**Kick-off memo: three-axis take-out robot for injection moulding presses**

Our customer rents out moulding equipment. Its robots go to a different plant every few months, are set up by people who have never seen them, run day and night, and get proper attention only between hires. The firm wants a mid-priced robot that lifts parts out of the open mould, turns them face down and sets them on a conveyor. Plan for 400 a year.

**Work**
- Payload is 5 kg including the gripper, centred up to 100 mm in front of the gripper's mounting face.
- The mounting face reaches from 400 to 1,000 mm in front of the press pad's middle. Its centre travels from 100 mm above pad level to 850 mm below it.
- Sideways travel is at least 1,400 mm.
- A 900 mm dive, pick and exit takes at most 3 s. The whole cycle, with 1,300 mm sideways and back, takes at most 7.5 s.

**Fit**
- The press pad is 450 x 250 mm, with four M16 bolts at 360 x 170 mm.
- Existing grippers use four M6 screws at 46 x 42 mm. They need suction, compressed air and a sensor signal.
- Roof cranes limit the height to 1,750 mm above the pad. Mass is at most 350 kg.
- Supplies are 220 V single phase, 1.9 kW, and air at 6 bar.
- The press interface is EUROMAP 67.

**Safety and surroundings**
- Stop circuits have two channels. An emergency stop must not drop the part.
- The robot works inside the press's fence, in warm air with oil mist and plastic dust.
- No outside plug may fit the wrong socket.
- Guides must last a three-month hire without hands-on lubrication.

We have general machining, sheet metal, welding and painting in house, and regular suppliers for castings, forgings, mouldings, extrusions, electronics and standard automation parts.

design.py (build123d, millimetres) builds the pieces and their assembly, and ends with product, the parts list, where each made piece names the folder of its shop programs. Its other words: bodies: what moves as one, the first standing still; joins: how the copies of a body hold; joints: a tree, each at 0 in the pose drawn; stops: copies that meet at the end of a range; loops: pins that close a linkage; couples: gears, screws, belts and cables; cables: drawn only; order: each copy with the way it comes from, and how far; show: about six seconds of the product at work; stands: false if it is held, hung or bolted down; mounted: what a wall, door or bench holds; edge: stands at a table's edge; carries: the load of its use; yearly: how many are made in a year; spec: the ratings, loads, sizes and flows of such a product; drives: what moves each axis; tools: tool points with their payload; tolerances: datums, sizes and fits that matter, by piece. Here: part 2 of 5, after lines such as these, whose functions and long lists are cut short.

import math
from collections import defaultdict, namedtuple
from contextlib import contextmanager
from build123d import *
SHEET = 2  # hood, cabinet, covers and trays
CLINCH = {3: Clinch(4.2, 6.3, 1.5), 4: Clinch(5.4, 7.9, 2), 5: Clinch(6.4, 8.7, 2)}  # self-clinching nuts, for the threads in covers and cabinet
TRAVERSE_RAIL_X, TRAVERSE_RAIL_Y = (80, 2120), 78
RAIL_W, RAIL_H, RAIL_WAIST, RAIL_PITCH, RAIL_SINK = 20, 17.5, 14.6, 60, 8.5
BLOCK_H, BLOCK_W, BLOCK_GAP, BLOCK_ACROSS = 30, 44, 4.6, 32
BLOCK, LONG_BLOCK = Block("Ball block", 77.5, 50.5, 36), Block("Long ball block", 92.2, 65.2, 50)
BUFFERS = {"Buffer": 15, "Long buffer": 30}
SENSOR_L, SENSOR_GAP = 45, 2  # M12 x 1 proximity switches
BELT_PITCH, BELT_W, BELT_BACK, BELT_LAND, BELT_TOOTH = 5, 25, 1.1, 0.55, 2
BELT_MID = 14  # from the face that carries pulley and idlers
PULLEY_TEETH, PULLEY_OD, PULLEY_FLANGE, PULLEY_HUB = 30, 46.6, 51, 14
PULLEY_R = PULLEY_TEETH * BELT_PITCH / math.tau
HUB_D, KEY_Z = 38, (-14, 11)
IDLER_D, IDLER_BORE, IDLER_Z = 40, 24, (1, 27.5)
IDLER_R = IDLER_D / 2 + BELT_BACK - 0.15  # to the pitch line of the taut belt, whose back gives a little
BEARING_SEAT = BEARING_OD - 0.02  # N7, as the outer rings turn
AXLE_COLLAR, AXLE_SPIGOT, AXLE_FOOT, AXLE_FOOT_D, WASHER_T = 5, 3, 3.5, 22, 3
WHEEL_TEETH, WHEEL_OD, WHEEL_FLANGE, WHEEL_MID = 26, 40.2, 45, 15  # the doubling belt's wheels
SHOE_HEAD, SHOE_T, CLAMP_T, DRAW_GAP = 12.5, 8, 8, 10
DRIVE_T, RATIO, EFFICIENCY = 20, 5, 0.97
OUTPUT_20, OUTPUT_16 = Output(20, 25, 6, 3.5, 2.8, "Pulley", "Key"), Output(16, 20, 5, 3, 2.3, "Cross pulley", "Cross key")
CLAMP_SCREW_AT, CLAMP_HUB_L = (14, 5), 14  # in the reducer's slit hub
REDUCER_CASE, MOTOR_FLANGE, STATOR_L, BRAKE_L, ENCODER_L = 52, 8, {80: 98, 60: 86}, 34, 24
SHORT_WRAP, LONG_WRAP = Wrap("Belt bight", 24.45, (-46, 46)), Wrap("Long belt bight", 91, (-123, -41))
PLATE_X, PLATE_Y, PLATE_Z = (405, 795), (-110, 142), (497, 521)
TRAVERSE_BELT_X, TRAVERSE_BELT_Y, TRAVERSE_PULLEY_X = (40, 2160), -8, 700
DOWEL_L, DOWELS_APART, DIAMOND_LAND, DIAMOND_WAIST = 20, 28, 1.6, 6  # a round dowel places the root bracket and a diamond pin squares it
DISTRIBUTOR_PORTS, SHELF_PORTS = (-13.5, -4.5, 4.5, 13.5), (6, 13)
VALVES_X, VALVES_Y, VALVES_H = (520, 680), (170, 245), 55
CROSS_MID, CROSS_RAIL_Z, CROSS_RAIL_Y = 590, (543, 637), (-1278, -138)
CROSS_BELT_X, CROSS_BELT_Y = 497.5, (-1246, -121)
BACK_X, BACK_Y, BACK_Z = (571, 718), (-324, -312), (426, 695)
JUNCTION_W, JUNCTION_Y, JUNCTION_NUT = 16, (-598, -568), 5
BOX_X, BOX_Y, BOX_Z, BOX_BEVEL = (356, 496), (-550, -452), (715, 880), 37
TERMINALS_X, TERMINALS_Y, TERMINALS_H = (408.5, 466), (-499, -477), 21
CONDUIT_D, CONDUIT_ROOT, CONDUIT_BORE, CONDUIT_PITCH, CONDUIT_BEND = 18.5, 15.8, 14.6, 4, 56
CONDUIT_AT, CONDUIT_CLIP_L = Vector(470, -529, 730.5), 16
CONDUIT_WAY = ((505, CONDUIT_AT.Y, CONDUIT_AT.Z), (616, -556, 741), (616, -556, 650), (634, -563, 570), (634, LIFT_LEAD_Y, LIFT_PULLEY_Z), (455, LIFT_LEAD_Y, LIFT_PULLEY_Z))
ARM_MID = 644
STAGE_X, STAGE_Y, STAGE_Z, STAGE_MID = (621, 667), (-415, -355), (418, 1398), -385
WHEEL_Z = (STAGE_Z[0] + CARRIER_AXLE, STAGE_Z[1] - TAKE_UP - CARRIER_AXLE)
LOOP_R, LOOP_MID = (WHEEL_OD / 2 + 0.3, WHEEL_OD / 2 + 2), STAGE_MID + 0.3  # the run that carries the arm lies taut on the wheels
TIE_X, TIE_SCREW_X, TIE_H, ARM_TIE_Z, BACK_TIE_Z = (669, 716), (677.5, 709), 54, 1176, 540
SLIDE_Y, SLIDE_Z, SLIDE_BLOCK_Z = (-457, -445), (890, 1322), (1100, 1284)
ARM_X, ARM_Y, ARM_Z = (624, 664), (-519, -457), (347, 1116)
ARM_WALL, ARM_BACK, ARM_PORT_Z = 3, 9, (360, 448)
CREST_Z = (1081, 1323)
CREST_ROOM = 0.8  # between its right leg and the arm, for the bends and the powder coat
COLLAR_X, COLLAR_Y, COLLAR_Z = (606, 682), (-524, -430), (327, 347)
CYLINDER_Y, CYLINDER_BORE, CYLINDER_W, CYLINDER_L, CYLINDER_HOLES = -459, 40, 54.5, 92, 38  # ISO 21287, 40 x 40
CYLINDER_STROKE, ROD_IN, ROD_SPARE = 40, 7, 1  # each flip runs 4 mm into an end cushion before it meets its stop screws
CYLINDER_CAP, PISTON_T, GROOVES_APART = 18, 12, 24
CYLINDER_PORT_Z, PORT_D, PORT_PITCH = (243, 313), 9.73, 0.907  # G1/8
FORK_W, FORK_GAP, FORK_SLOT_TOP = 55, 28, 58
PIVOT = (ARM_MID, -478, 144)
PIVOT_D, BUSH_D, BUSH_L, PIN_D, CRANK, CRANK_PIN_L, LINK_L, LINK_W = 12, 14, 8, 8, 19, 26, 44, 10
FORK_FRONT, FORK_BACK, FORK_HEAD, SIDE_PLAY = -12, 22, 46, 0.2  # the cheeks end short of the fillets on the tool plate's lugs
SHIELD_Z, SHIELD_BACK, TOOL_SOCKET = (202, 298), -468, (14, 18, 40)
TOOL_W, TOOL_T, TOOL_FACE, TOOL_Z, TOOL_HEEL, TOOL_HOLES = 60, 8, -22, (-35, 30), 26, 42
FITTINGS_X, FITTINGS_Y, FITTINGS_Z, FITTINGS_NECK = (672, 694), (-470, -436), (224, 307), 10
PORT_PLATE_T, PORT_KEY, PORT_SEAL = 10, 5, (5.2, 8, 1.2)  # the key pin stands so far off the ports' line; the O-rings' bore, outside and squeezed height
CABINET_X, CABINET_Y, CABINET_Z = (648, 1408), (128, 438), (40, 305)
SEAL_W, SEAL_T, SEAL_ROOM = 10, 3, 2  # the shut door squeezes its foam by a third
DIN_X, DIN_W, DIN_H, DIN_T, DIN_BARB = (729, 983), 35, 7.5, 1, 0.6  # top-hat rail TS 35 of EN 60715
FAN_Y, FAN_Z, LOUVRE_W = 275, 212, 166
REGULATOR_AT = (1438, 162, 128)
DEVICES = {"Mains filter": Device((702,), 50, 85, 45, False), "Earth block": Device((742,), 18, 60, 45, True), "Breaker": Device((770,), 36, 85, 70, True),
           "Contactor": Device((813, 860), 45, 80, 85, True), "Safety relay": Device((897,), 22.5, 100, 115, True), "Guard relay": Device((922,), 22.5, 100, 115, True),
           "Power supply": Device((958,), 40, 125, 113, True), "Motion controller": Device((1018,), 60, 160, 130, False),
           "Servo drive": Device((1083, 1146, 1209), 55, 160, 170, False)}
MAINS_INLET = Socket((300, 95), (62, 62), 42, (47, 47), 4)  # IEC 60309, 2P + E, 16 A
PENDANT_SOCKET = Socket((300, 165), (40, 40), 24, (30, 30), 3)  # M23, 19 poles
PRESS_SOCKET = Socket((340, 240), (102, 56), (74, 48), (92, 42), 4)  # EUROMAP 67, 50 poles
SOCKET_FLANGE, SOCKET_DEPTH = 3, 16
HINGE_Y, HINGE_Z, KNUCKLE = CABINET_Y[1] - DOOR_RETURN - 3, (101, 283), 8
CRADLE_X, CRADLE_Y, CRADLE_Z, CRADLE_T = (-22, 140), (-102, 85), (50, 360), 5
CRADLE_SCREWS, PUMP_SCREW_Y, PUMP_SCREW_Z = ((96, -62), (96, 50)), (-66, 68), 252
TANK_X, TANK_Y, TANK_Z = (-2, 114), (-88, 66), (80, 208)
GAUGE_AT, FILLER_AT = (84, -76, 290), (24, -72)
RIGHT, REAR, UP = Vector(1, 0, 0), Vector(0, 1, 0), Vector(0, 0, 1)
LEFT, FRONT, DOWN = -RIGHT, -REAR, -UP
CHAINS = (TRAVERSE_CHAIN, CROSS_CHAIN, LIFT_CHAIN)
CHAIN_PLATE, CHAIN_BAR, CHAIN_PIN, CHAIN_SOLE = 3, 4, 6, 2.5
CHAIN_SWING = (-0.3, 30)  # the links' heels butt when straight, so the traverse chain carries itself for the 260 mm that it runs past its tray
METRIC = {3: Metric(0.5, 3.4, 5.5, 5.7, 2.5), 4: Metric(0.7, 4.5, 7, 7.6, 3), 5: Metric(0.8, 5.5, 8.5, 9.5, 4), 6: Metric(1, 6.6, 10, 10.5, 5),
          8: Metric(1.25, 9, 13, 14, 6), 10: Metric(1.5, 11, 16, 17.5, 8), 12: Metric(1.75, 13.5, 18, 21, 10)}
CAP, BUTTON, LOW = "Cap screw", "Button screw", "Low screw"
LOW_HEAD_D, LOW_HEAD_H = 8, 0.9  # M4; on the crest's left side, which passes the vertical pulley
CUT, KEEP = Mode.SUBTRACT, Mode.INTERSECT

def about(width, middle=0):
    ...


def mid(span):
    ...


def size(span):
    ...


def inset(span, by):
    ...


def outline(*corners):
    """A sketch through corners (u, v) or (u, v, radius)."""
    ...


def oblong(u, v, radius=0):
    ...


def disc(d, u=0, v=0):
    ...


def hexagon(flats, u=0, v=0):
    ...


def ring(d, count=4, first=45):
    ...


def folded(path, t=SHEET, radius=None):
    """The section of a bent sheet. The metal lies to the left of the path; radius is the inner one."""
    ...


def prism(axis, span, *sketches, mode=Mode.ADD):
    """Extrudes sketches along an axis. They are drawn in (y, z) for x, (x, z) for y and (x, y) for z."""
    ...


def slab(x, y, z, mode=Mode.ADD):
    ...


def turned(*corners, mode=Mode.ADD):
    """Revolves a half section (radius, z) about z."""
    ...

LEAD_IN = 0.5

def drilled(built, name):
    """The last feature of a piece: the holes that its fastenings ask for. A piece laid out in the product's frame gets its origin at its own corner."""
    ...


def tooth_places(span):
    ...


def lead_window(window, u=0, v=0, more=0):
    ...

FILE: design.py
def make_arm_tie():
    face, z, side = LOOP_MID - LOOP_R[1], about(TIE_H, ARM_TIE_Z), STAGE_X[1]
    with BuildPart() as tie:
        prism("z", z, outline((side, SLIDE_Y[0]), (side + 6, SLIDE_Y[0]), (side + 6, face - 11), (TIE_X[1], face - 11), (TIE_X[1], face),
                              (TIE_X[0], face), (TIE_X[0], face - 9), (side, face - 9)))
    return drilled(tie, "Arm tie")


def make_carriage_tie():
    face, z = LOOP_MID + LOOP_R[1], about(TIE_H, BACK_TIE_Z)
    with BuildPart() as tie:
        slab(TIE_X, (face, BACK_Y[0]), z)
    return drilled(tie, "Carriage tie")


def make_tie_plate():
    with BuildPart() as plate:  # inside the loop; its grooves take the belt's teeth
        slab((0, size(TIE_X)), (-CLAMP_T, 0), about(TIE_H))
        prism("x", (0, size(TIE_X)), *[oblong((-BELT_TOOTH - 0.1, 0), about(3.4, z)) for z in tooth_places(about(TIE_H))], mode=CUT)
    return drilled(plate, "Tie plate")


def make_arm_slide():
    with BuildPart() as slide:
        prism("y", SLIDE_Y, oblong(STAGE_X, SLIDE_Z, 2))
    return drilled(slide, "Arm slide")


def arm_section():
    (a, b), near, far = inset(ARM_X, ARM_WALL), ARM_Y[0] + ARM_WALL, ARM_Y[1] - ARM_BACK
    void = outline((a + 8, near, 1), (b - 8, near, 1), (b - 8, near + 22, 1), (b, near + 22, 1), (b, far, 1), (a, far, 1), (a, near + 22, 1), (a + 8, near + 22, 1))
    flutes = [oblong(about(1.6, x), (ARM_Y[0] + 30, ARM_Y[0] + 48)) for x in ARM_X]
    return oblong(ARM_X, ARM_Y, 2.5).cut(void, *flutes).face()


def make_inner_arm():
    with BuildPart() as arm:
        prism("z", ARM_Z, arm_section())
        prism("y", (ARM_Y[1] - ARM_BACK, ARM_Y[1]), oblong(about(30, ARM_MID), ARM_PORT_Z, 6), mode=CUT)  # the tubes come out here
    return drilled(arm, "Inner arm")


def make_arm_crest():
    left, right, near, top = ARM_X[0] - SHEET, ARM_X[1] + CREST_ROOM + SHEET, ARM_Y[0] - SHEET, CREST_Z[1]
    with BuildPart() as crest:
        prism("z", CREST_Z, folded([(left, near + 26), (left, near), (right, near), (right, ARM_Y[1] - 1)]))
        prism("y", (near, near + 30), outline((left, top - 76), (left + 5, top - 76), (left + 20, top), (left, top)), mode=CUT)
        with BuildSketch(Plane.YZ.offset(right)):
            with Locations((mid(ARM_Y) - 1, top - 88)), GridLocations(1, 38, 1, 4):
                Ellipse(25, 12, rotation=24)
        extrude(amount=-SHEET, mode=CUT)
    return drilled(crest, "Arm crest")


# ======================================================================== made pieces: wrist
def make_arm_collar():
    with BuildPart() as collar:
        prism("z", COLLAR_Z, oblong(COLLAR_X, COLLAR_Y, 3))
    return drilled(collar, "Arm collar")


def make_wrist_fork():
    top = COLLAR_Z[0] - CYLINDER_L - PIVOT[2]
    with BuildPart() as fork:  # about the pivot
        prism("x", about(FORK_W), outline((FORK_FRONT, top), (FORK_FRONT, -12, 12), (FORK_BACK, -12, 12), (FORK_BACK, 58, 12), (FORK_HEAD, 72), (FORK_HEAD, top)))
        prism("y", (-20, 50), oblong(about(FORK_GAP), (-30, FORK_SLOT_TOP), 6.5), mode=CUT)
    return drilled(fork, "Wrist fork")


def make_tool_plate():
    (low, high), back, half = TOOL_Z, TOOL_FACE + TOOL_T, TOOL_W / 2
    lug, gap, sole = FORK_GAP / 2 - SIDE_PLAY, LINK_W / 2 + SIDE_PLAY, TOOL_Z[0] + TOOL_T
    with BuildPart() as plate:  # about the pivot
        prism("y", (back, TOOL_HEEL), outline((-half, low), (half, low), (half, sole), (lug, sole, 4.5), (lug, 12), (gap, 12), (gap, sole - 3, 4.5),
                                              (-gap, sole - 3, 4.5), (-gap, 12), (-lug, 12), (-lug, sole, 4.5), (-half, sole)))
        prism("x", about(TOOL_W), outline((4, 12), (TOOL_HEEL, -12), (TOOL_HEEL, 12)), mode=CUT)
        prism("y", (TOOL_FACE, back), outline((-half, low), (half, low), (half, high, 5), (14, high, 4), (8, high - 11, 5), (-8, high - 11, 5), (-14, high, 4), (-half, high, 5)))
    return drilled(plate, "Tool plate")


def make_wrist_link():
    with BuildPart() as link:
        prism("x", about(LINK_W), oblong(about(14), (-7, LINK_L + 7), 7))
    return drilled(link, "Wrist link")


def make_fitting_block():
    with BuildPart() as block:  # it hangs from the collar by its neck, clear of the cylinder
        prism("x", FITTINGS_X, oblong(FITTINGS_Y, (FITTINGS_Z[0], COLLAR_Z[0]), 2))
        slab((FITTINGS_X[0] + FITTINGS_NECK, FITTINGS_X[1]), FITTINGS_Y, (FITTINGS_Z[1], COLLAR_Z[0]), CUT)
    return drilled(block, "Fitting block")


def make_port_plate():
    with BuildPart() as plate:  # holds the gripper's four tubes, and stays with the gripper
        prism("y", (FITTINGS_Y[1], FITTINGS_Y[1] + PORT_PLATE_T), oblong(FITTINGS_X, FITTINGS_Z, 2))
    return drilled(plate, "Port plate")


def make_wrist_shield():
    (left, right), front = about(FORK_W, ARM_MID), PIVOT[1] + FORK_FRONT - SHEET
    with BuildPart() as shield:  # its side leg carries the tool socket
        prism("z", SHIELD_Z, folded([(right, front), (left, front), (left, SHIELD_BACK)]))
        slab((left + 4, right), about(3 * SHEET, front), (SHIELD_Z[1] - 10, SHIELD_Z[1]), CUT)
    return drilled(shield, "Wrist shield")


# ======================================================================== bought pieces: fasteners
def make_screw(kind, d, length):
    m = METRIC[d]
    head = [(m.cap / 2, 0), (m.cap / 2, 0.9 * d), (m.cap / 2 - 0.1 * d, d)] if kind == CAP else [(m.button / 2, 0), (m.button / 2, 0.1 * d), (0.38 * m.button, 0.38 * d), (0.42 * d, 0.55 * d)]
    top = head[-1][1]
    with BuildPart() as screw:
        turned((0, -length), (d / 2 - 0.4, -length), (d / 2, 0.4 - length), (d / 2, 0), *head, (0, top))
        prism("z", (0.45 * top, top), hexagon(m.key if kind == CAP else 0.62 * d), mode=CUT)
    return screw.part


def make_low_screw(d, length):
    with BuildPart() as screw:
        turned((0, -length), (d / 2 - 0.4, -length), (d / 2, 0.4 - length), (d / 2, 0), (LOW_HEAD_D / 2, 0), (LOW_HEAD_D / 2, LOW_HEAD_H), (0, LOW_HEAD_H))
        prism("z", about(2 * LOW_HEAD_H), hexagon(d / 2), mode=CUT)
    return screw.part


def make_sleeve(bore, outside, length):
    with BuildPart() as sleeve:
        turned((bore / 2, 0), (outside / 2, 0), (outside / 2, length), (bore / 2, length))
    return sleeve.part


def make_pin(d, length):
    with BuildPart() as pin:
        turned((0, 0), (d / 2 - 0.4, 0), (d / 2, 0.8), (d / 2, length - 0.8), (d / 2 - 0.4, length), (0, length))
    return pin.part


def make_diamond_pin():
    """A round shank, and a head that bears only on two lands, toward +x and -x."""
    r, land, waist = PIN_D / 2, DIAMOND_LAND / 2, DIAMOND_WAIST / 2
    corner = math.sqrt(r ** 2 - land ** 2)
    relief = ((0, waist), (corner, land), (PIN_D, land), (PIN_D, PIN_D), (-PIN_D, PIN_D), (-PIN_D, land), (-corner, land))
    blank = make_pin(PIN_D, DOWEL_L)
    with BuildPart() as pin:
        add(blank)
        prism("z", (DOWEL_L / 2, DOWEL_L), *[outline(*[(side * u, side * v) for u, v in relief]) for side in (-1, 1)], mode=CUT)
    return pin.part


def make_nut(d, flats, high, collar=0):
    with BuildPart() as nut:
        prism("z", (0, high), hexagon(flats))
        if collar:
            turned((0, high), (flats / 2 - 0.5, high), (0.4 * flats, high + collar), (0, high + collar))
        prism("z", (0, high + collar), disc(d), mode=CUT)
    return nut.part


def make_set_screw(d, length):
    with BuildPart() as screw:
        turned((0, -length), (d / 2 - 0.45, -length), (d / 2, 0.45 - length), (d / 2, 0), (0, 0))
        prism("z", (-3, 0), hexagon(d / 2), mode=CUT)
    return screw.part


def make_pivot_screw():
    with BuildPart() as screw:  # the nut seats on its shoulder, and leaves the fork its width
        turned((0, -FORK_W - 16), (5, -FORK_W - 16), (5, -FORK_W), (PIVOT_D / 2 - 0.02, -FORK_W), (PIVOT_D / 2 - 0.02, 0), (9, 0), (9, 9), (0, 9))
        prism("z", (4, 9), hexagon(6), mode=CUT)
    return screw.part


def make_buffer(length):
    with BuildPart() as buffer:
        turned((0, -10), (3, -10), (3, 0), (10, 0), (10, length, 7), (0, length))
    return buffer.part


GREASE_NIPPLE_D = 6  # thread, major diameter
GREASE_NIPPLE_DEEP = 5.5  # length of the thread
GREASE_NIPPLE_AF = 9  # hexagon, across flats
GREASE_NIPPLE_BODY = 12.5  # height of the hexagon
GREASE_NIPPLE_ANGLE = 90  # the head's lean from the thread's axis
GREASE_NIPPLE_Z = 8  # height at which the head's axis leaves the thread's
GREASE_NIPPLE_OUT = 4.5  # along the head's axis to its foot
GREASE_NIPPLE_HEAD = 6.5  # diameter of the head's bead, which the coupler grips


def make_grease_nipple_nipple():
    lean = math.radians(GREASE_NIPPLE_ANGLE)
    along = (math.sin(lean), 0, math.cos(lean))
    with BuildPart() as nipple:
        Cylinder(GREASE_NIPPLE_D / 2, GREASE_NIPPLE_DEEP, align=(Align.CENTER, Align.CENTER, Align.MAX))
        chamfer(nipple.edges().group_by(Axis.Z)[0], 0.6)
        with BuildSketch():
            RegularPolygon(GREASE_NIPPLE_AF / 2, 6, major_radius=False, rotation=30)  # a flat faces +x
        extrude(amount=GREASE_NIPPLE_BODY)
        with BuildSketch(Plane(origin=(0, 0, GREASE_NIPPLE_Z), x_dir=(along[2], 0, -along[0]), z_dir=(0, -1, 0))):  # half the head
            f = GREASE_NIPPLE_OUT
            Polygon((0, 0), (3, 0), (3, f), (2.45, f + 1.4), (2.45, f + 2.8), (GREASE_NIPPLE_HEAD / 2, f + 3.8), (GREASE_NIPPLE_HEAD / 2, f + 4.9), (1.6, f + 7.5), (0, f + 7.5), align=None)
        revolve(axis=Axis((0, 0, GREASE_NIPPLE_Z), along))
        with Locations(Plane(origin=(0, 0, GREASE_NIPPLE_Z), x_dir=(along[2], 0, -along[0]), z_dir=along).offset(GREASE_NIPPLE_OUT + 7.5)):
            Cylinder(1, 1, mode=Mode.SUBTRACT)
            with Locations((0, 0, -0.9)):
                Sphere(0.9)  # the ball that closes it
        with Locations((0, 0, -GREASE_NIPPLE_DEEP)):
            Cylinder(1.25, GREASE_NIPPLE_DEEP + GREASE_NIPPLE_Z, align=(Align.CENTER, Align.CENTER, Align.MIN), mode=Mode.SUBTRACT)
    return nipple.part


EXTERNAL_CIRCLIP_T = 0.8  # ring thickness
EXTERNAL_CIRCLIP_LUG = 3.2  # height of the lugs, across the ring
EXTERNAL_CIRCLIP_B = 1.5  # ring's width opposite the gap
EXTERNAL_CIRCLIP_HOLE = 1.2  # plier holes
EXTERNAL_CIRCLIP_WIDE = 2.4  # width of a lug, along the ring
EXTERNAL_CIRCLIP_GROOVE = 7.6  # groove diameter
EXTERNAL_CIRCLIP_GAP = 1.8  # gap between the lugs, fitted


def make_external_circlip_ring():
    inner = EXTERNAL_CIRCLIP_GROOVE / 2  # it sits on the groove's floor
    across = EXTERNAL_CIRCLIP_GAP / 2 + EXTERNAL_CIRCLIP_WIDE / 2  # from the middle to a plier hole
    with BuildPart() as ring:
        with BuildSketch() as flat:
            with Locations((0, 0.2 * EXTERNAL_CIRCLIP_B)):
                Circle(inner + 0.8 * EXTERNAL_CIRCLIP_B)  # off centre: the ring thins towards its lugs
            with Locations((-across, -0.6 * inner), (across, -0.6 * inner)):
                Rectangle(EXTERNAL_CIRCLIP_WIDE, inner + EXTERNAL_CIRCLIP_LUG, align=(Align.CENTER, Align.MAX))
            Circle(inner + EXTERNAL_CIRCLIP_LUG, mode=Mode.INTERSECT)
            Circle(inner, mode=Mode.SUBTRACT)
            Rectangle(EXTERNAL_CIRCLIP_GAP, inner + 2 * EXTERNAL_CIRCLIP_LUG, align=(Align.CENTER, Align.MAX), mode=Mode.SUBTRACT)
            fillet(flat.vertices(), 0.15 * EXTERNAL_CIRCLIP_B)
            down = math.sqrt((inner + EXTERNAL_CIRCLIP_LUG - EXTERNAL_CIRCLIP_HOLE) ** 2 - across**2)
            with Locations((-across, -down), (across, -down)):
                Circle(EXTERNAL_CIRCLIP_HOLE / 2, mode=Mode.SUBTRACT)  # for the pliers
        extrude(amount=EXTERNAL_CIRCLIP_T)
    return ring.part


# ======================================================================== bought pieces: guides and drives
def rail_section(play=0):
    w, n, h = RAIL_W / 2 + play, RAIL_WAIST / 2 + play, RAIL_H
    half = [(w, -play), (w, 0.45 * h), (n, 0.58 * h), (n, 0.68 * h), (w, 0.8 * h), (w, 0.95 * h + play), (w - 0.05 * h, h + play)]
    return outline(*half, *[(-u, v) for u, v in half[::-1]])


def make_rail(name, length):
    with BuildPart() as rail:
        prism("x", (0, length), rail_section())
    return drilled(rail, name)


def make_ball_block(kind):
    with BuildPart() as block:
        prism("x", about(kind.steel), oblong(about(BLOCK_W), (BLOCK_GAP, BLOCK_H)))
        prism("x", about(kind.length), oblong(about(BLOCK_W - 1.4), (BLOCK_GAP, BLOCK_H - 1.3)))  # end caps with wipers
        prism("x", about(kind.length), rail_section(0.05), mode=CUT)
    return drilled(block, kind.name)


def make_reducer_case(frame):
    waist, top = DRIVE_T + REDUCER_CASE, DRIVE_T + frame.length
    square, hub, bearing = oblong(about(frame.size), about(frame.size), 5), top - 5 - CLAMP_HUB_L, frame.output.journal / 2 + 0.03
    with BuildPart() as case:
        prism("z", (DRIVE_T, waist), square)
        prism("z", (waist, top), disc(frame.size - 6))
        prism("z", (waist + frame.waist, top), square)
        prism("z", (DRIVE_T - 4, DRIVE_T), disc(frame.pilot - 0.03))
        turned((0, 0), (bearing, 0), (bearing, 40), (frame.size / 2 - 8, 40), (frame.size / 2 - 8, waist - 2), (16.03, waist - 2), (16.03, hub - 0.1), (22, hub - 0.1),
               (22, top - 4), (frame.spigot / 2, top - 4), (frame.spigot / 2, top), (0, top), mode=CUT)
        prism("y", (0, frame.size), disc(9, CLAMP_SCREW_AT[0], hub + CLAMP_HUB_L / 2), mode=CUT)  # reaches the hub's clamp screw
    return drilled(case, f"Reducer case {frame.size}")


def make_planet_carrier(frame):
    r, top, shaft, journal = frame.size / 2 - 9, DRIVE_T + REDUCER_CASE - 2.1, frame.output.d / 2, frame.output.journal / 2
    with BuildPart() as carrier:
        turned((0, -27), (shaft - 0.8, -27), (shaft - 0.01, -26), (shaft - 0.01, PULLEY_HUB), (journal, PULLEY_HUB), (journal, 40.1), (r, 40.1), (r, top), (6.5, top), (6.5, 50), (0, 50))
        slab((shaft - frame.output.sunk, shaft), about(frame.output.key), KEY_Z, CUT)
    return carrier.part


def make_sun_shaft(frame):
    hub, top = DRIVE_T + REDUCER_CASE - 2, DRIVE_T + frame.length - 5
    with BuildPart() as sun:
        turned((0, 51), (6, 51), (6, hub), (16, hub), (16, top - CLAMP_HUB_L), (20, top - CLAMP_HUB_L), (20, top), (frame.shaft / 2, top), (frame.shaft / 2, top - 26), (0, top - 26))
        slab((0, 20), about(2), (top - CLAMP_HUB_L - 6, top), CUT)
    return drilled(sun, f"Sun shaft {frame.size}")


def motor_section(frame):
    """A square whose corners are relieved for the flange screws."""
    a, b = frame.size / 2, ring(frame.circle)[0][0] - 6
    return outline(*[p for c, s in ((1, 0), (0, 1), (-1, 0), (0, -1)) for p in [(c * u - s * v, s * u + c * v, r) for u, v, r in ((a, b, 2), (b, b, 5), (b, a, 2))]])


def make_stator(frame):
    length, a = STATOR_L[frame.size], frame.size / 2
    with BuildPart() as stator:
        prism("z", (0, MOTOR_FLANGE), oblong(about(frame.size), about(frame.size), 5))
        prism("z", (0, length), motor_section(frame))
        prism("z", (-3, 0), disc(frame.spigot - 0.03))
        prism("y", (a, a + 18), oblong(about(24), (length - 32, length - 6), 4))  # keyed power plug
        bearing = frame.shaft / 2 + 0.03
        turned((0, -3), (bearing, -3), (bearing, 16), (a / 2 + 0.5, 16), (a / 2 + 0.5, length - 12), (bearing, length - 12), (bearing, length), (0, length), mode=CUT)
    return drilled(stator, f"Stator {frame.size}")


def make_rotor(frame):
    length, r = STATOR_L[frame.size], frame.shaft / 2
    with BuildPart() as rotor:
        turned((0, -30), (r - 0.8, -30), (r, -29), (r, 16.1), (frame.size / 4, 16.1), (frame.size / 4, length - 12.1), (r, length - 12.1), (r, length - 1), (4, length - 1), (4, length + 16), (0, length + 16))
    return rotor.part


def make_motor_end(frame, length):
    with BuildPart() as end:  # the brake's or the encoder's housing, with its keyed plug
        prism("z", (0, length), motor_section(frame))
        prism("y", (frame.size / 2, frame.size / 2 + 16), oblong(about(18), about(18, length / 2), 3))
        prism("z", (0, 17), disc(8.1), mode=CUT)
    return end.part


def toothed_rim(teeth, outside, flange, middle):
    face = about(BELT_W + 1, middle)
    prism("z", face, disc(outside))
    prism("z", face, *[spot * oblong(about(4.3), about(3.1)) for spot in PolarLocations(outside / 2, teeth).local_locations], mode=CUT)
    for z in (face[0] - 1, face[1]):
        prism("z", (z, z + 1), disc(flange))


def make_doubling_wheel():
    seat, top = BEARING_SEAT / 2, 2 * WHEEL_MID - 1
    with BuildPart() as wheel:
        toothed_rim(WHEEL_TEETH, WHEEL_OD, WHEEL_FLANGE, WHEEL_MID)
        turned((0, 0), (IDLER_BORE / 2, 0), (IDLER_BORE / 2, AXLE_COLLAR), (seat, AXLE_COLLAR), (seat, top - LEAD_IN), (seat + LEAD_IN, top), (0, top), mode=CUT)
    return wheel.part


def make_pulley(output):
    with BuildPart() as pulley:
        toothed_rim(PULLEY_TEETH, PULLEY_OD, PULLEY_FLANGE, -BELT_MID)
        prism("z", (0, PULLEY_HUB), disc(HUB_D))
        prism("z", (-30, PULLEY_HUB), disc(output.d), mode=CUT)
        slab((0, output.d / 2 + output.groove), about(output.key), (-30, PULLEY_HUB), CUT)
    return drilled(pulley, output.pulley)


def make_key(output):
    floor = output.d / 2 - output.sunk
    with BuildPart() as key:
        slab((floor, floor + output.key), about(output.key), KEY_Z)
    return key.part


def belt_tooth(x=0):
    tip = -BELT_LAND - BELT_TOOTH
    return (x - 1.55, -BELT_LAND), (x - 0.9, tip), (x + 0.9, tip), (x + 1.55, -BELT_LAND)


def make_belt(name, length):
    teeth = [p for x in tooth_places((0, length)) for p in belt_tooth(x)]
    with BuildPart() as belt:
        prism("z", about(BELT_W), Face(Wire.make_polygon([(0, BELT_BACK), (0, -BELT_LAND), *teeth, (length, -BELT_LAND), (length, BELT_BACK)])))
    return drilled(belt, name)


def make_bight(wrap):
    def flank(out):
        """From under one idler, round the pulley, to under the other, so far outside the pitch line."""
        edges, ends, tops = [], [], []
        for side, x in zip((1, -1), wrap.idlers):
            centre = Vector(x, IDLER_R - wrap.reach)
            to_belt = (-centre).normalized().rotate(Axis.Z, -side * math.degrees(math.acos((IDLER_R + PULLEY_R) / centre.length)))
            start, leave, meet = centre + FRONT * (IDLER_R - out), centre + to_belt * (IDLER_R - out), -to_belt * (PULLEY_R + out)
            edges += [Edge.make_tangent_arc(start, RIGHT * side, leave), Edge.make_line(leave, meet)]
            ends.append(start)
            tops.append(meet)
        return edges + [Edge.make_three_point_arc(tops[0], REAR * (PULLEY_R + out), tops[1])], ends
    (back, a), (land, b), pitch_line = flank(BELT_BACK), flank(-BELT_LAND), Wire.combine(flank(0)[0])[0]
    crown = pitch_line.param_at_point(REAR * PULLEY_R)  # a tooth of the pulley stands here
    first, sense = (crown * pitch_line.length + BELT_PITCH / 2) % BELT_PITCH, (pitch_line % crown).X
    places = [(first + BELT_PITCH * k) / pitch_line.length for k in range(int((pitch_line.length - first) // BELT_PITCH) + 1)]
    with BuildPart() as bight:
        prism("z", about(BELT_W, -BELT_MID), Face(Wire.combine(back + land + [Edge.make_line(p, q) for p, q in zip(a, b)])[0]))
        prism("z", about(BELT_W, -BELT_MID), *[frame(pitch_line @ u, (pitch_line % u) * sense) * outline(*belt_tooth(), (0, BELT_LAND)) for u in places])
        slab(about(400), (-wrap.reach - 5, BELT_BACK + 0.05 - wrap.reach), about(80), CUT)
    return bight.part


def make_doubling_belt():
    with BuildPart() as belt:
        for r, mode in ((LOOP_R[1], Mode.ADD), (LOOP_R[0], CUT)):
            prism("x", about(BELT_W), oblong(about(2 * r), (-r, size(WHEEL_Z) + r), r), mode=mode)
    return belt.part


def chain_cheeks(chain, length):
    """Both sides of a link: an outer plate with the eye at 0, an inner plate with the pin at its length. +y is the inside of the bend."""
    h, w, inner = chain.high / 2, chain.wide / 2, chain.high / 2 - CHAIN_BAR - 0.3
    heel, wedge = (play + h * math.tan(math.radians(abs(a) / 2)) for play, a in zip((0.01, 0.3), CHAIN_SWING))
    for side in (1, -1):
        outside, inside = (side * (w - CHAIN_PLATE), side * w), (side * (w - 2 * CHAIN_PLATE), side * (w - CHAIN_PLATE - 0.2))
        prism("z", outside, outline((heel, -h), (length - heel, -h), (length - 0.3, 0), (length - wedge, h), (wedge, h), (0.3, 0)))
        prism("z", outside, hexagon(10))
        prism("z", outside, disc(CHAIN_PIN + 0.3), hexagon(12.2, length), mode=CUT)
        prism("z", inside, outline((chain.pitch / 2 + 1, -inner), (length + 3.5, -inner), (length + 3.5, inner), (chain.pitch / 2 + 1, inner)))
        prism("z", (inside[0], outside[1]), disc(CHAIN_PIN, length), oblong((chain.pitch / 2 + 1, length - 8), (-inner, inner)))


def make_chain_link(chain):
    h = chain.high / 2
    with BuildPart() as link:
        chain_cheeks(chain, chain.pitch)
        prism("z", about(chain.wide), *[oblong(about(chain.pitch / 2, chain.pitch / 2), y) for y in ((-h, CHAIN_BAR - h), (h - CHAIN_BAR, h))])
        for z in about(chain.wide):  # a sunk panel in each cheek
            prism("z", about(1.6, z), oblong(about(0.36 * chain.pitch, chain.pitch / 2), (0.3 * h, 0.8 * h)), mode=CUT)
    return link.part


def make_chain_end(chain):
    h = chain.high / 2
    with BuildPart() as end:
        chain_cheeks(chain, 2 * chain.pitch)
        prism("z", about(chain.wide), *[oblong((10, 2 * chain.pitch - 10), (side * (h - CHAIN_BAR - 1), side * (h + CHAIN_SOLE))) for side in (1, -1)])
        combs = [oblong(x, about(3, 7 * k)) for x in ((10, 15), (2 * chain.pitch - 15, 2 * chain.pitch - 10)) for k in range(-4, 5) if abs(7 * k) < chain.wide / 2 - 9]
        prism("y", about(2 * chain.high), *combs, mode=CUT)  # the leads are tied to these teeth
    return drilled(end, chain.name + " end")


# ======================================================================== bought pieces: air, oil and electrics
def make_cylinder_body():
    r, top = CYLINDER_BORE / 2, CYLINDER_CAP + PISTON_T + CYLINDER_STROKE
    with BuildPart() as body:
        prism("z", (0, CYLINDER_L), oblong(about(CYLINDER_W), about(CYLINDER_W), 4))
        prism("z", (0, CYLINDER_L), *[oblong(about(5, x), about(8, y)) for x in about(GROOVES_APART) for y in about(CYLINDER_W)], mode=CUT)  # sensor grooves
        turned((0, 0), (6.03, 0), (6.03, CYLINDER_CAP), (r, CYLINDER_CAP), (r, top), (0, top), mode=CUT)
    return drilled(body, "Cylinder body")


def make_cylinder_rod():
    out, r = ROD_SPARE + 2 * CRANK, CYLINDER_BORE / 2 - 0.03
    end, piston = -ROD_IN - out, CYLINDER_CAP + CYLINDER_STROKE - out
    with BuildPart() as rod:
        turned((0, end), (6, end), (6, piston), (r, piston), (r, piston + PISTON_T), (0, piston + PISTON_T))
    return drilled(rod, "Cylinder rod")


def make_reed_switch():
    with BuildPart() as switch:
        slab(about(5), (-4, 0), about(24))
    return switch.part


def make_rod_clevis():
    with BuildPart() as clevis:  # about its pin
        prism("x", about(20), outline((-8, 20), (-8, -8, 8), (8, -8, 8), (8, 20)))
        slab(about(LINK_W + 0.2), about(20), (-10, 11), CUT)
        prism("x", about(20), disc(PIN_D), mode=CUT)
        prism("z", (20, 30), disc(8))
    return clevis.part


def make_clevis_pin():
    r = PIN_D / 2 - 0.01
    with BuildPart() as pin:  # headed, with the circlip's groove
        turned((0, -11.5), (5.5, -11.5), (5.5, -10), (r, -10), (r, 10.1), (3.8, 10.1), (3.8, 11), (r, 11), (r, 11.6), (r - 0.4, 12), (0, 12))
    return pin.part


def make_elbow(thread, body, reach, tube, knob=0):
    """An elbow on a threaded stud that points down; the tube enters from +x."""
    with BuildPart() as elbow:
        prism("z", (-5, 0), disc(thread))
        prism("z", (0, 4), hexagon(body))
        prism("z", (4, 7 + body), disc(body))
        prism("x", (0, reach), disc(body - 1, 0, 6 + body / 2))
        prism("x", (reach - 5, reach - 1), hexagon(body - 0.5, 0, 6 + body / 2))
        if knob:
            with BuildSketch(Plane((0, 0, 6 + body / 2), z_dir=(-1, 1, 0))):
                Circle(4)
                Circle(1.5, mode=CUT)
            extrude(amount=knob)
        prism("x", (0, reach), disc(tube, 0, 6 + body / 2), mode=CUT)
        prism("z", (-5, 6 + body / 2), disc(2.5), mode=CUT)
    return elbow.part

def make_tube_fitting():
    with BuildPart() as fitting:
        turned((1.25, -5), (2.5, -5), (2.5, 0), (5.5, 0), (5.5, 13), (3.05, 13), (3.05, 2), (1.25, 2))
    return fitting.part


def make_flow_control():
    with BuildPart() as control:  # a banjo in the cylinder's port; the tube enters from +x
        turned((0, -6), (PORT_D / 2, -6), (PORT_D / 2, 0), (7, 0), (7, 19), (4, 19), (4, 21), (6.5, 21), (6.5, 29, 1), (0, 29))
        prism("x", (0, 24), disc(11, 0, 11))
        prism("x", (8, 24), disc(6, 0, 11), mode=CUT)
    return control.part


def make_tool_socket():
    wide, deep, high = TOOL_SOCKET
    with BuildPart() as socket:
        prism("x", (-wide, 0), oblong(about(deep), about(high), 2))
        prism("y", (-deep / 2, 4 - deep / 2), *[oblong((-11, -3), about(3, z)) for z in range(-14, 15, 7)], mode=CUT)
    return drilled(socket, "Tool socket")


def make_terminal_block():
    with BuildPart() as block:
        prism("z", (BOX_Z[0], BOX_Z[0] + TERMINALS_H), oblong(TERMINALS_X, TERMINALS_Y, 1))
    return drilled(block, "Terminal block")


def make_proximity_switch():
    with BuildPart() as switch:  # it senses at z = 0
        turned((0, 0), (5.2, 0), (5.2, 5), (6, 5), (6, SENSOR_L), (0, SENSOR_L))
    return switch.part


def make_vacuum_switch():
    with BuildPart() as switch:  # the wall's inner face is x = 0
        prism("x", (-28, 10), oblong(about(34), about(34), 2))
        slab((-8, 0), about(40), (-37, -16))
        slab((9.5, 10), about(26), (-4, 12), CUT)
        prism("x", (10, 11), *[disc(5, y, -10) for y in (-9, 0, 9)])
    return drilled(switch, "Vacuum switch")


def make_valve_island():
    low = PLATE_Z[1] + SHEET
    with BuildPart() as island:
        slab(VALVES_X, VALVES_Y, (low, low + 26))
        prism("z", (low, low + VALVES_H), *[oblong(about(18, mid(VALVES_X) + 21 * (k - 2.5)), inset(VALVES_Y, 3), 2) for k in range(6)])
    return drilled(island, "Valve island")


def distributor_body():
    prism("z", (0, 6), oblong(about(56), about(16), 6))
    prism("z", (0, 42), oblong(about(36), about(16), 2))


def make_oil_distributor():
    with BuildPart() as distributor:  # the main line passes from end to end
        distributor_body()
        prism("z", (42, 50), *[disc(7, x) for x in DISTRIBUTOR_PORTS])
    return drilled(distributor, "Oil distributor")


def make_shelf_distributor():
    with BuildPart() as distributor:  # the main line ends here
        distributor_body()
        prism("y", (-16, -8), disc(7, 0, 29.5), *[disc(6, x, 10) for x in SHELF_PORTS])
        prism("z", (42, 47), *[disc(4, x) for x in SHELF_PORTS])
    return drilled(distributor, "Shelf distributor")


def make_oil_junction():
    with BuildPart() as junction:  # the line comes in by the nut, and leaves underneath
        prism("y", JUNCTION_Y, oblong(about(JUNCTION_W), about(JUNCTION_W), 1))
        prism("y", (JUNCTION_Y[0] - JUNCTION_NUT, JUNCTION_Y[0]), hexagon(12))
    return drilled(junction, "Oil junction")


def make_beacon_base():
    with BuildPart() as base:
        turned((0, 9), (43, 9), (44, 10), (44, 15), (43, 15.5), (44, 16), (44, 53), (0, 53))
        prism("z", (0, 9), *[disc(12, *p) for p in ring(56, 3, 90)])
        prism("y", (38, 48), disc(26, 0, 32))  # buzzer
    return drilled(base, "Beacon base")


def make_beacon_dome():
    with BuildPart() as dome:
        turned((46, 53), (46, 66), (44, 68), (42, 137), (34, 144), (0, 144), (0, 142), (33, 142), (40, 136), (42, 53))
    return dome.part


def make_beacon_reflector():
    with BuildPart() as reflector:
        prism("z", (53, 66), disc(44))
        prism("z", (66, 112), disc(14))
        prism("y", (8, 14), disc(68, 0, 98))
    return reflector.part


def make_oil_tank():
    with BuildPart() as tank:
        prism("z", TANK_Z, oblong(TANK_X, TANK_Y, 10))
        prism("z", (TANK_Z[0] + 3, TANK_Z[1]), oblong(inset(TANK_X, 3), inset(TANK_Y, 3), 7), mode=CUT)
        prism("z", (TANK_Z[0] - 5, TANK_Z[0]), hexagon(11, *FILLER_AT))  # drain plug
    return drilled(tank, "Oil tank")


def make_oil_pump():
    lid, wall = (TANK_Z[1], TANK_Z[1] + 10), CRADLE_X[1] - CRADLE_T
    bolts = [(x, y) for x in (TANK_X[0] + 2, TANK_X[1] - 6) for y in inset(TANK_Y, -6)]
    with BuildPart() as pump:
        prism("z", lid, oblong((TANK_X[0] - 10, wall), inset(TANK_Y, -12), 4))
        slab((wall - 8, wall), inset(TANK_Y, -10), (lid[0], PUMP_SCREW_Z + 10))
        prism("z", (lid[0] - 20, lid[1] + 5), *[disc(9, *p) for p in bolts])
        prism("z", (TANK_Z[0] - 8, lid[0]), *[disc(5, *p) for p in bolts[2:]])
        prism("z", (CRADLE_Z[0] + CRADLE_T + 1, TANK_Z[0] - 8), *[oblong((x - 10, wall - CRADLE_T), about(6, y)) for x, y in bolts[2:]])  # feet
        prism("z", (TANK_Z[0] + 45, lid[0]), disc(24, 24, -66), disc(32, 78, -58))  # strainer and pump
        prism("z", (TANK_Z[0] + 8, lid[0]), disc(8, 78, -58))
    return drilled(pump, "Oil pump")


def make_pump_housing():
    with BuildPart() as housing:  # motor and timer
        prism("y", (-48, TANK_Y[1]), outline((-7, TANK_Z[1] + 10), (124, TANK_Z[1] + 10), (124, 326, 7), (-7, 326, 7)))
    return drilled(housing, "Pump housing")


def make_filler_cap():
    with BuildPart() as cap:
        turned((0, 0), (22, 0), (22, 7, 2), (19, 7), (19, 9), (22, 9, 2), (22, 18, 3), (0, 18))
        prism("y", about(10), oblong((14, 40), (0, 18), 8))  # the lid's tether
        prism("y", about(10), oblong((22, 37.5), (2.5, 15.5), 5.5), mode=CUT)
        slab((-28, -20), about(12), (14, 17))
    return cap.part


def make_oil_outlet():
    with BuildPart() as outlet:
        prism("z", (0, 12), hexagon(15))
        prism("z", (0, 49), disc(10))
        prism("z", (36, 46), hexagon(14))
        prism("y", (-28, 8), hexagon(13, 0, 24))
    return outlet.part


def make_oil_gauge():
    with BuildPart() as gauge:
        turned((0, -12), (23, -12, 4), (23, 8), (24, 8), (24, 13), (21, 13), (21, 11), (0, 11))
    return gauge.part


def make_device(name):
    d = DEVICES[name]
    with BuildPart() as device:  # the panel is y = 0
        prism("y", (DIN_H - 3 if d.clips else 0, d.d), oblong(about(d.w), about(d.h), 2))
        if d.clips:  # its hook and its sprung latch reach behind the rail's lips
            prism("x", about(d.w), oblong((0, DIN_H), about(DIN_W - 2 * DIN_BARB)), oblong((DIN_H - DIN_T, DIN_H), about(DIN_W)), mode=CUT)
        else:
            prism("y", (0, 3), oblong(about(16), about(d.h + 26), 3))
        slab(about(d.w - 8), (d.d - 2, d.d), (0, d.h / 2 - 10), CUT)
    return drilled(device, name)


def make_din_rail():
    lip, base, top = DIN_W / 2, 13.5, DIN_H - DIN_T
    with BuildPart() as rail:
        prism("x", DIN_X, folded([(top, lip), (top, base), (0, base), (0, -base), (top, -base), (top, -lip)], DIN_T, 0.8))
    return drilled(rail, "DIN rail")


def make_braking_resistor():
    with BuildPart() as resistor:
        prism("x", about(260), oblong((-28, 0), about(60), 3))
        slab(about(300), (-3, 0), about(40))
    return drilled(resistor, "Braking resistor")


def make_fan():
    with BuildPart() as fan:
        prism("x", (-25, 0), oblong(about(120), about(120), 6))
        prism("x", (-25, 0), disc(114), mode=CUT)
        prism("x", (-24, -1), disc(44))
        with BuildSketch(Plane.YZ.offset(-14)):
            with PolarLocations(39, 7):
                Rectangle(39, 16)
        extrude(amount=3)
    return drilled(fan, "Fan")


def make_fan_louvre():
    half = LOUVRE_W / 2
    with BuildPart() as louvre:
        prism("x", (0, 4), oblong(about(LOUVRE_W), about(LOUVRE_W), 4))
        prism("x", (0, 4), *[oblong(about(90), (z - 4, z)) for z in range(-62, 71, 12)], mode=CUT)
        prism("y", (2 - half, half - 2), *[outline((4, z), (15, z - 5), (15, z - 3), (4, z + 8)) for z in range(-62, 71, 12)])
    return drilled(louvre, "Fan louvre")


def make_regulator():
    wall = CABINET_X[1] - REGULATOR_AT[0]
    with BuildPart() as regulator:
        prism("z", about(38), oblong(about(42), about(40), 3))
        prism("z", (-28, 26), disc(32))
        prism("z", (26, 56), disc(22))
        prism("y", (-28, 0), hexagon(19))
        prism("y", (-44, 36), disc(15))
        prism("y", (-44, -30), disc(8), mode=CUT)
        prism("y", about(44), folded([(wall, 56), (wall, 23), (22, 23)], 3))
    return drilled(regulator, "Regulator")


def make_regulator_knob():
    with BuildPart() as knob:
        turned((0, 56), (11, 56), (11, 26), (18, 26), (18, 32), (15, 33), (14, 68, 3), (0, 68))
    return knob.part


def make_regulator_gauge():
    with BuildPart() as gauge:
        prism("x", (21, 35), oblong(about(32), about(32), 3))
        prism("x", (34, 35), disc(26), mode=CUT)
    return gauge.part


def make_hinge_seat():
    with BuildPart() as leaf:
        prism("x", (0, 6), oblong((-17, -2), about(36), 2))
        prism("z", about(36), disc(12, KNUCKLE))
        prism("z", about(12.2), disc(12.4, KNUCKLE), mode=CUT)
        prism("z", about(36), disc(5, KNUCKLE))
    return drilled(leaf, "Hinge seat")


def make_hinge_leaf():
    with BuildPart() as leaf:
        prism("x", (0, 6), oblong((2, 19), about(36), 2))
        prism("z", about(36), disc(12.4, KNUCKLE), mode=CUT)
        prism("z", about(12), disc(12, KNUCKLE), oblong((2, 6), (2, 8)))
        prism("z", about(12), disc(5.1, KNUCKLE), mode=CUT)
    return drilled(leaf, "Hinge leaf")


def make_lock_body():
    with BuildPart() as body:  # the door's outer face is z = 0
        turned((7.05, -17.9), (11, -17.9), (11, 0), (14, 0), (14, 2), (12, 4), (9, 4), (9, -4), (7.05, -4))
    return body.part


def make_lock_barrel():
    with BuildPart() as barrel:  # a square for the key, and one for the cam
        turned((0, -18), (7, -18), (7, -3.95), (8.5, -3.95), (8.5, -2), (0, -2))
        prism("z", (-20.8, 3), oblong(about(8), about(8)))
    return drilled(barrel, "Lock barrel")


def make_lock_cam():
    grip = 2 * SHEET + SEAL_ROOM
    with BuildPart() as cam:  # its tongue lies behind the shell's flange, and its ramps draw the door onto the seal
        prism("y", about(18), folded([(45, -grip), (24, -grip), (19, -18), (-10, -18)], 3, 1))
        prism("x", (26, 45), *[outline((side * 2, -grip), (side * 9, -grip), (side * 9, -grip - 2)) for side in (-1, 1)], mode=CUT)
        prism("z", (-21, -18), oblong(about(8), about(8)), mode=CUT)
    return cam.part


def make_door_seal():
    (left, right), (low, high), far = (CABINET_X[0], CABINET_X[1] - 3 * SHEET), CABINET_Z, CABINET_Y[1]
    with BuildPart() as seal:
        slab((left, right), (far - SEAL_T, far), (low, high))
        slab((left + SEAL_W, right), (far - SEAL_T, far), inset(CABINET_Z, SEAL_W), CUT)
    return seal.part


def make_cable_gland():
    with BuildPart() as gland:
        prism("z", (0, 3.5), hexagon(15))
        turned((0, -8), (6, -8), (6, 5.5), (8.4, 5.5), (8.4, 16), (6, 22), (0, 22))
        prism("z", (-8, 22), disc(6.5), mode=CUT)
    return gland.part


def socket_flange(socket):
    prism("x", (-SOCKET_FLANGE, 0), oblong(*map(about, socket.flange), 4))


def make_panel_socket():
    with BuildPart() as socket:
        socket_flange(PENDANT_SOCKET)
        prism("x", (-20, SOCKET_DEPTH), disc(PENDANT_SOCKET.opening - 0.5))
        prism("x", (-20, -6), disc(19), mode=CUT)
        slab((-20, -6), about(3), (8, 10))
    return drilled(socket, "Panel socket")


def make_mains_inlet():
    with BuildPart() as inlet:
        socket_flange(MAINS_INLET)
        prism("x", (0, SOCKET_DEPTH), disc(MAINS_INLET.opening - 1))
        prism("x", (-42, 0), disc(43.5), disc(6, 0, -22))
        prism("x", (-42, -6), disc(37.9), mode=CUT)
        prism("x", (-40, -6), *[disc(d, *spot) for d, spot in zip((7, 5, 5), ring(17.5, 3, -90))])
    return drilled(inlet, "Mains inlet")


def make_press_socket():
    wide, high = PRESS_SOCKET.opening
    with BuildPart() as socket:  # two inserts of 25 poles
        socket_flange(PRESS_SOCKET)
        prism("x", (-28, SOCKET_DEPTH), oblong(about(wide - 1), about(high - 1), 3))
        prism("x", (-28, -14), *[oblong(about(wide - 16), about(18, z), 2) for z in about(22)], mode=CUT)
    return drilled(socket, "Press socket")


def conduit_stations():
    """Planes across the conduit, z along it: at its ends, and at both ends of each bend."""
    corners = [CONDUIT_AT, *map(Vector, CONDUIT_WAY)]
    stations = [Plane(CONDUIT_AT, x_dir=REAR, z_dir=RIGHT)]
    for corner, then in zip(corners[1:], corners[2:]):
        last, way = stations[-1], (then - corner).normalized()
        angle = last.z_dir.get_angle(way)
        leg = CONDUIT_BEND * math.tan(math.radians(angle) / 2)
        stations += [Plane(corner - last.z_dir * leg, x_dir=last.x_dir, z_dir=last.z_dir),
                     Plane(corner + way * leg, x_dir=last.x_dir.rotate(Axis((0, 0, 0), last.z_dir.cross(way)), angle), z_dir=way)]
    return stations + [Plane(corners[-1], x_dir=stations[-1].x_dir, z_dir=way)]


def make_conduit():
    stations = conduit_stations()
    path = Wire([Edge.make_tangent_arc(a.origin, a.z_dir, b.origin) if k % 2 else Edge.make_line(a.origin, b.origin) for k, (a, b) in enumerate(zip(stations, stations[1:]))])
    with BuildPart() as conduit:
        sweep(stations[0] * disc(CONDUIT_ROOT), path)
        ribs = [Plane(path @ u, z_dir=path % u) * disc(CONDUIT_D) for u in (s / path.length for s in range(1, int(path.length) - CONDUIT_PITCH, CONDUIT_PITCH))]
        extrude(ribs, amount=CONDUIT_PITCH / 2)
        sweep(stations[0] * disc(CONDUIT_BORE), path, mode=CUT)
    return drilled(conduit, "Conduit")


def make_conduit_clip():
    floor = BOX_Z[0] - CONDUIT_AT.Z
    with BuildPart() as clip:  # about the conduit's end
        prism("x", (0, CONDUIT_CLIP_L), oblong(about(CONDUIT_D + 4), (floor, 6), 1))
        prism("x", (0, CONDUIT_CLIP_L), disc(CONDUIT_D), mode=CUT)
    return drilled(clip, "Conduit clip")


def make_earth_lug():
    with BuildPart() as lug:
        prism("z", (0, 1), oblong((-5, 14), about(10), 4.5))
        prism("z", (0, 10), disc(5, 10))
    return drilled(lug, "Earth lug")


def make_stop_button():
    with BuildPart() as button:  # the door's outer face is z = 0
        turned((0, -40), (10, -40), (10, -14), (11, -14), (11, 0), (15, 0), (15, 10), (9, 10), (9, 18), (20, 18), (20, 30, 8), (0, 30))
    return button.part


def make_oblong_grommet(name, window):
    with BuildPart() as grommet:  # the sheet's face is z = 0
        for z, more in (((-SHEET - 1.5, -SHEET), 1), ((-SHEET, 0), 0), ((0, 2 if window.lining else 5), 3)):
            prism("z", z, lead_window(window, more=more))
        if window.lining:
            prism("z", (-5, 5), lead_window(window, more=-window.lining), mode=CUT)
    return drilled(grommet, name)


def make_grommet(hole, bore):
    r = hole / 2
    with BuildPart() as grommet:  # the sheet's face is z = 0
        turned((bore / 2, -SHEET - 2), (r, -SHEET - 2), (r + 1, -SHEET), (r, -SHEET), (r, 0), (r + 2.5, 0), (r + 2.5, 2, 1.5), (bore / 2, 2))
    return grommet.part


def make_clinch_nut(d):
    shank, body, high = CLINCH[d].hole / 2, CLINCH[d].body / 2, CLINCH[d].high
    with BuildPart() as nut:
        turned((d / 2, -0.9), (shank, -0.9), (shank, 0), (body, 0), (body, high), (d / 2, high))
    return nut.part


def make_blanking_plug():
    with BuildPart() as plug:
        turned((0, -6), (12, -5), (21, 0), (12.3, 0), (12.3, 9), (11.5, 10), (0, 10))
    return plug.part


# ======================================================================== parts list
WHITE, BLUE, BLACK, GREY = "#e2e6e7 paint", "#12348c paint", "black paint", "#c4c6cb paint"
STEEL, DC01, ALUMINIUM, EXTRUSION = "mild steel S235", "steel DC01", "aluminium 6061-T6", "aluminium 6063-T6"
MADE = [
    (STEEL, WHITE, "Foot", "Column", "Gusset", "Heel gusset", "Top flange", "Traverse beam"),
    (STEEL, GREY, "Lubricator cradle"),
    (STEEL, BLACK, "Tray hanger", "Cabinet strap"),
    (STEEL, "zinc steel", "Rail stop", "Switch dog", "Zone cam", "Nut bar", "Beam shim"),
    (DC01, BLUE, "Cap band", "Cap plate", "Chain tray", "Hood right end", "Hood left end", "Hood front", "Hood back", "Hood lid", "Hood spout", "Nose wrap",
     "Nose cheek", "Cross tray", "Pulley guard", "Box walls", "Box back", "Box floor", "Box lid", "Box spout", "Stage cover", "Arm crest"),
    (DC01, WHITE, "Cabinet shell", "Cabinet floor", "Cabinet roof", "Cabinet door", "Resistor cover", "Mounting panel", "Wrist shield"),
    (ALUMINIUM, "aluminium", "Belt anchor", "Buffer block", "Tie plate", "Idler", "Wheel carrier", "Chain post", "Carriage tie", "Arm slide", "Wrist fork", "Fitting block", "Port plate"),
    (ALUMINIUM, "#1c1d20 anodised aluminium", "Traverse plate", "Stop post", "Root post", "Saddle plate", "Drive deck", "Shelf", "Back plate", "Stage end plate",
     "Arm tie", "Arm collar", "Tool plate", "Belt shoe", "Belt clamp"),
    (EXTRUSION, "aluminium", "Cross beam", "Middle stage", "Inner arm"),
    ("aluminium A356", "aluminium", "Root bracket"),
    ("free-cutting steel 11SMnPb30", "blackened steel", "Idler axle"),
    ("phosphor bronze", "bronze", "Wrist link"),
    ("FR4", "green plastic", "IO board", "Relay board"),
]
PIECES = {name: {"folder": name.lower().replace(" ", "_"), "material": material, "finish": finish} for material, finish, *names in MADE for name in names}


def buy(sold_as, *parts, **more):
    """parts: (name, material, finish, grams)"""
    for name, material, finish, grams in parts:
        PIECES[name] = {"bought": sold_as, "material": material, "finish": finish, "grams": round(grams, 1), **more}


def stud(d, start, end, pitch=None):
    return [{"male": True, "d": d, "pitch": pitch or METRIC[d].pitch, "from": [0, 0, start], "to": [0, 0, end]}]


RAILS = {"Traverse rail": size(TRAVERSE_RAIL_X), "Cross rail": size(CROSS_RAIL_Y), "Stage rail": size(STAGE_Z)}
BELTS = {name: size(inset(span, SHOE_HEAD)) for name, span in (("Traverse belt", TRAVERSE_BELT_X), ("Cross belt", CROSS_BELT_Y), ("Lift belt", inset(STAGE_Z, DRAW_GAP)))}
PLASTIC, EARTH = "black plastic", "#8fb81c plastic"
buy("profile rail and carriage 20, rail cut to length, 17.8 kN standard and 21.2 kN long",
    *[(name, "bearing steel", "ground steel", 2.21 * length) for name, length in RAILS.items()],
    (BLOCK.name, "bearing steel", "ground steel", 300), (LONG_BLOCK.name, "bearing steel", "ground steel", 390))
buy("timing belt HTD 5M, 25 wide, polyurethane with high-flex steel cords, open, cut from the roll",
    *[(name, "rubber", "black rubber", 0.12 * length) for name, length in BELTS.items()],
    (SHORT_WRAP.name, "rubber", "black rubber", 7), (LONG_WRAP.name, "rubber", "black rubber", 28), flexible=True)
buy("timing belt HTD 5M, 25 wide, polyurethane with steel cords, endless, 1920 long", ("Doubling belt", "rubber", "black rubber", 230), flexible=True)
for o in (OUTPUT_20, OUTPUT_16):
    buy(f"timing pulley HTD 5M, 30 teeth, 25 mm belt, bore {o.d}, keyway", (o.pulley, "steel", "blackened steel", 450 - 5 * o.d))
    buy(f"parallel key DIN 6885 B {o.key} x {o.key} x 25", (o.key_name, "steel", "steel", 0.196 * o.key ** 2))
buy("timing idler HTD 5M, 26 teeth, 25 mm belt, flanged, bored for two 6001 bearings", ("Doubling wheel", "aluminium", "aluminium", 45))
buy("AC servo motor 750 W, 220 V, 2.4 N m, 3000 rpm, 80 flange, 17-bit encoder; on the vertical axis with 24 V spring brake 3.2 N m",
    ("Stator 80", "aluminium", BLACK, 1900), ("Rotor 80", "steel", "steel", 700), ("Encoder 80", "PBT", PLASTIC, 150), ("Holding brake", "steel", BLACK, 750))
buy("AC servo motor 400 W, 220 V, 1.27 N m, 3000 rpm, 60 flange, 17-bit encoder",
    ("Stator 60", "aluminium", BLACK, 900), ("Rotor 60", "steel", "steel", 320), ("Encoder 60", "PBT", PLASTIC, 100))
for flange, grams, radial in ((80, 2100, 2400), (60, 1100, 1300)):  # the belt's peak pull, 34 mm out, is 1460 and 770 N
    buy(f"planetary reducer {flange}, 5:1, sealed for life, taper roller output bearings for {radial} N radial at 35 mm", (f"Reducer case {flange}", "aluminium", "aluminium", 0.6 * grams),
        (f"Planet carrier {flange}", "steel", "steel", 0.3 * grams), (f"Sun shaft {flange}", "steel", "steel", 0.1 * grams))
for c, grams in zip(CHAINS, (36, 28, 19)):
    buy(f"cable drag chain {c.high} x {c.wide}, pitch {c.pitch}, self-supporting, no back bend, end links with M5 steel bushes and tie combs",
        (c.name + " link", "PA6-GF30", "#2a2c30 plastic", grams), (c.name + " end", "PA6-GF30", "#2a2c30 plastic", 2.5 * grams))
buy("compact air cylinder 40 x 40, inside thread M8, self-adjusting air cushions 5 mm and 1.7 J, nitrile seals, with two 24 V reed switches",
    ("Cylinder body", "aluminium", "aluminium", 450), ("Cylinder rod", "stainless steel", "stainless steel", 70), ("Reed switch", "PBT", PLASTIC, 5))
buy("rod clevis 8, stud M8", ("Rod clevis", "steel", "zinc steel", 40), threads=stud(8, 20, 30))
buy("clevis pin 8 x 22, headed, with groove", ("Clevis pin", "steel", "zinc steel", 10))
buy("diamond locating pin 8 x 20, straight, hardened, shank m6, relieved head g6", ("Diamond pin", "steel", "steel", 6.3))
buy("shaft circlip DIN 471 8 x 0.8, groove 7.6 x 0.9", ("Circlip", "spring steel", "blackened spring steel", 0.2), flexible=True)
buy("shoulder screw ISO 7379 12 x 55, M10", ("Pivot screw", "steel", "steel", 72), threads=stud(10, -FORK_W, -FORK_W - 16))
buy("extra-low head screw M4 x 8, head 8 x 0.9, six-lobe socket, thread lock", (f"{LOW} M4x8", "steel", "zinc steel", 1), threads=stud(4, 0, -8))
buy("hardened washer 8.4 x 16 x 3, 45 HRC", ("Axle washer", "steel", "blackened steel", 3.4))
buy("washer DIN 7349 5.3 x 15 x 2", ("Strap washer", "steel", "zinc steel", 2.4))
buy("washer ISO 7092 13 x 20 x 2", ("Flange washer", "steel", "zinc steel", 2.8))
buy("wrapped bronze bush 12 x 14 x 8", ("Pivot bush", "bronze", "bronze", 2.8))
for name, length in BUFFERS.items():
    buy(f"polyurethane buffer 20 x {length}, stud M6", (name, "rubber", "black rubber", 4 + 0.35 * length), threads=stud(6, 0, -10))
buy("brass oil elbow M6 for 4 mm tube", ("Oil elbow", "brass", "brass", 12), threads=stud(6, 0, -5))
buy("grease nipple M6, DIN 71412 C, 90 degrees", ("Grease nipple", "zinc steel", "zinc steel", 9), threads=stud(6, -5.5, 0))
for name, tube in (("Air elbow", 6), ("Gripper elbow", 4)):
    buy(f"push-in elbow M5 for {tube} mm tube, with needle throttle", (name, "PBT", "white plastic", 6), threads=stud(5, 0, -5))
buy("screw fitting M5 for 6 mm tube, with union nut", ("Tube fitting", "brass", "nickel", 5), threads=stud(5, 0, -5))
buy("O-ring 5 x 1.5, nitrile", ("Port seal", "rubber", "black rubber", 0.1), flexible=True)
buy("one-way flow control G1/8 for 6 mm tube, meter-out", ("Flow control", "PBT", "#4aa0d8 plastic", 18), threads=stud(PORT_D, 0, -6, PORT_PITCH))
buy("tool signal socket, 5 poles, 24 V", ("Tool socket", "PA6", "white plastic", 18))
buy("plug-in sensor terminal block, five ways of 3 poles, 24 V", ("Terminal block", "PA6", "grey plastic", 35))
buy("corrugated nylon conduit hose 18.5, cut from the roll", ("Conduit", "PA6", PLASTIC, 25), flexible=True)
buy("clip for 18.5 mm corrugated conduit", ("Conduit clip", "PA6", PLASTIC, 5))
buy("inductive proximity switch M12 x 45, 24 V, 4 mm", ("Proximity switch", "brass", "nickel", 25), threads=stud(12, 5, SENSOR_L, 1))
buy("sensor nut M12 x 1", ("Sensor nut", "brass", "nickel", 4), threads=[{**stud(12, 0, 4, 1)[0], "male": False}])
buy("digital vacuum switch 24 V", ("Vacuum switch", "ABS", "white plastic", 45))
buy("valve island 24 V: two detented double-solenoid 5/2 valves, two vacuum ejectors with detented double-solenoid valves, and a supply pressure switch", ("Valve island", "aluminium", "aluminium", 1300))
buy("oil metering distributor, four outlets", ("Oil distributor", "zinc", "zinc", 190))
buy("oil metering distributor, two outlets", ("Shelf distributor", "zinc", "zinc", 160))
buy("oil junction block with non-return valve, for 4 mm tube", ("Oil junction", "zinc", "zinc", 40))
buy("beacon with buzzer 24 V 10 W", ("Beacon base", "ABS", "#d6d4c8 plastic", 220), ("Beacon dome", "PC", "#e0201c plastic", 90), ("Beacon reflector", "ABS", "chrome", 40))
buy("central lubricator 2 l, filled, 24 V 20 W, with gauge", ("Oil tank", "PC", "#b8701a plastic", 1700), ("Oil pump", "aluminium", "aluminium", 900),
    ("Pump housing", "ABS", "#cfd0d4 plastic", 800), ("Filler cap", "PP", "#f5a00a plastic", 12), ("Oil outlet", "brass", "brass", 70),
    ("Oil gauge", "stainless steel", "stainless steel", 80))
buy("relieving air regulator unit G1/4, 0.6 MPa, with gauge", ("Regulator", "aluminium", "aluminium", 230), ("Regulator knob", "POM", PLASTIC, 20), ("Regulator gauge", "ABS", PLASTIC, 20))
buy("top-hat rail TS 35 x 7.5, EN 60715, cut to length", ("DIN rail", "steel", "zinc steel", 85))
buy("earth distribution block, 7 x 4 mm2, clips on TS 35", ("Earth block", "PA6", EARTH, 50))
buy("circuit breaker, two poles, 230 V C16, clips on TS 35", ("Breaker", "PA6", "white plastic", 220))
buy("mains filter 250 V 16 A", ("Mains filter", "steel", "zinc steel", 350))
buy("contactor 18 A, three poles and a mirror contact, coil 24 V with suppressor, clips on TS 35", ("Contactor", "PA6", "grey plastic", 480))
for name, use in (("Safety relay", "emergency stop"), ("Guard relay", "guard and enabling switch")):
    buy(f"{use} safety relay, two channels, 24 V, two instant and two delayed contacts, feedback loop, clips on TS 35", (name, "PA6", "yellow plastic", 230))
buy("power supply 230 V to 24 V, 120 W, 5 A, clips on TS 35", ("Power supply", "aluminium", "aluminium", 600))
buy("motion controller, three axes, 24 V 15 W", ("Motion controller", "steel", BLACK, 900))
buy("servo drive 220 V, 5.5 A, 17 A peak, with DC bus terminals, dynamic brake and 24 V brake output", ("Servo drive", "aluminium", "dark grey paint", 1400))
buy("braking resistor 50 ohm 300 W", ("Braking resistor", "aluminium", "aluminium", 900))
buy("earth lug M5, 2.5 mm2", ("Earth lug", "copper", "copper", 2))
buy("fan 120 x 25, 24 V 4 W", ("Fan", "PBT", PLASTIC, 160))
buy("fan louvre with filter mat, 166 square", ("Fan louvre", "ABS", "#55565e plastic", 150))
buy("cabinet hinge 36 x 36", ("Hinge seat", "zinc", BLACK, 35), ("Hinge leaf", "zinc", BLACK, 25))
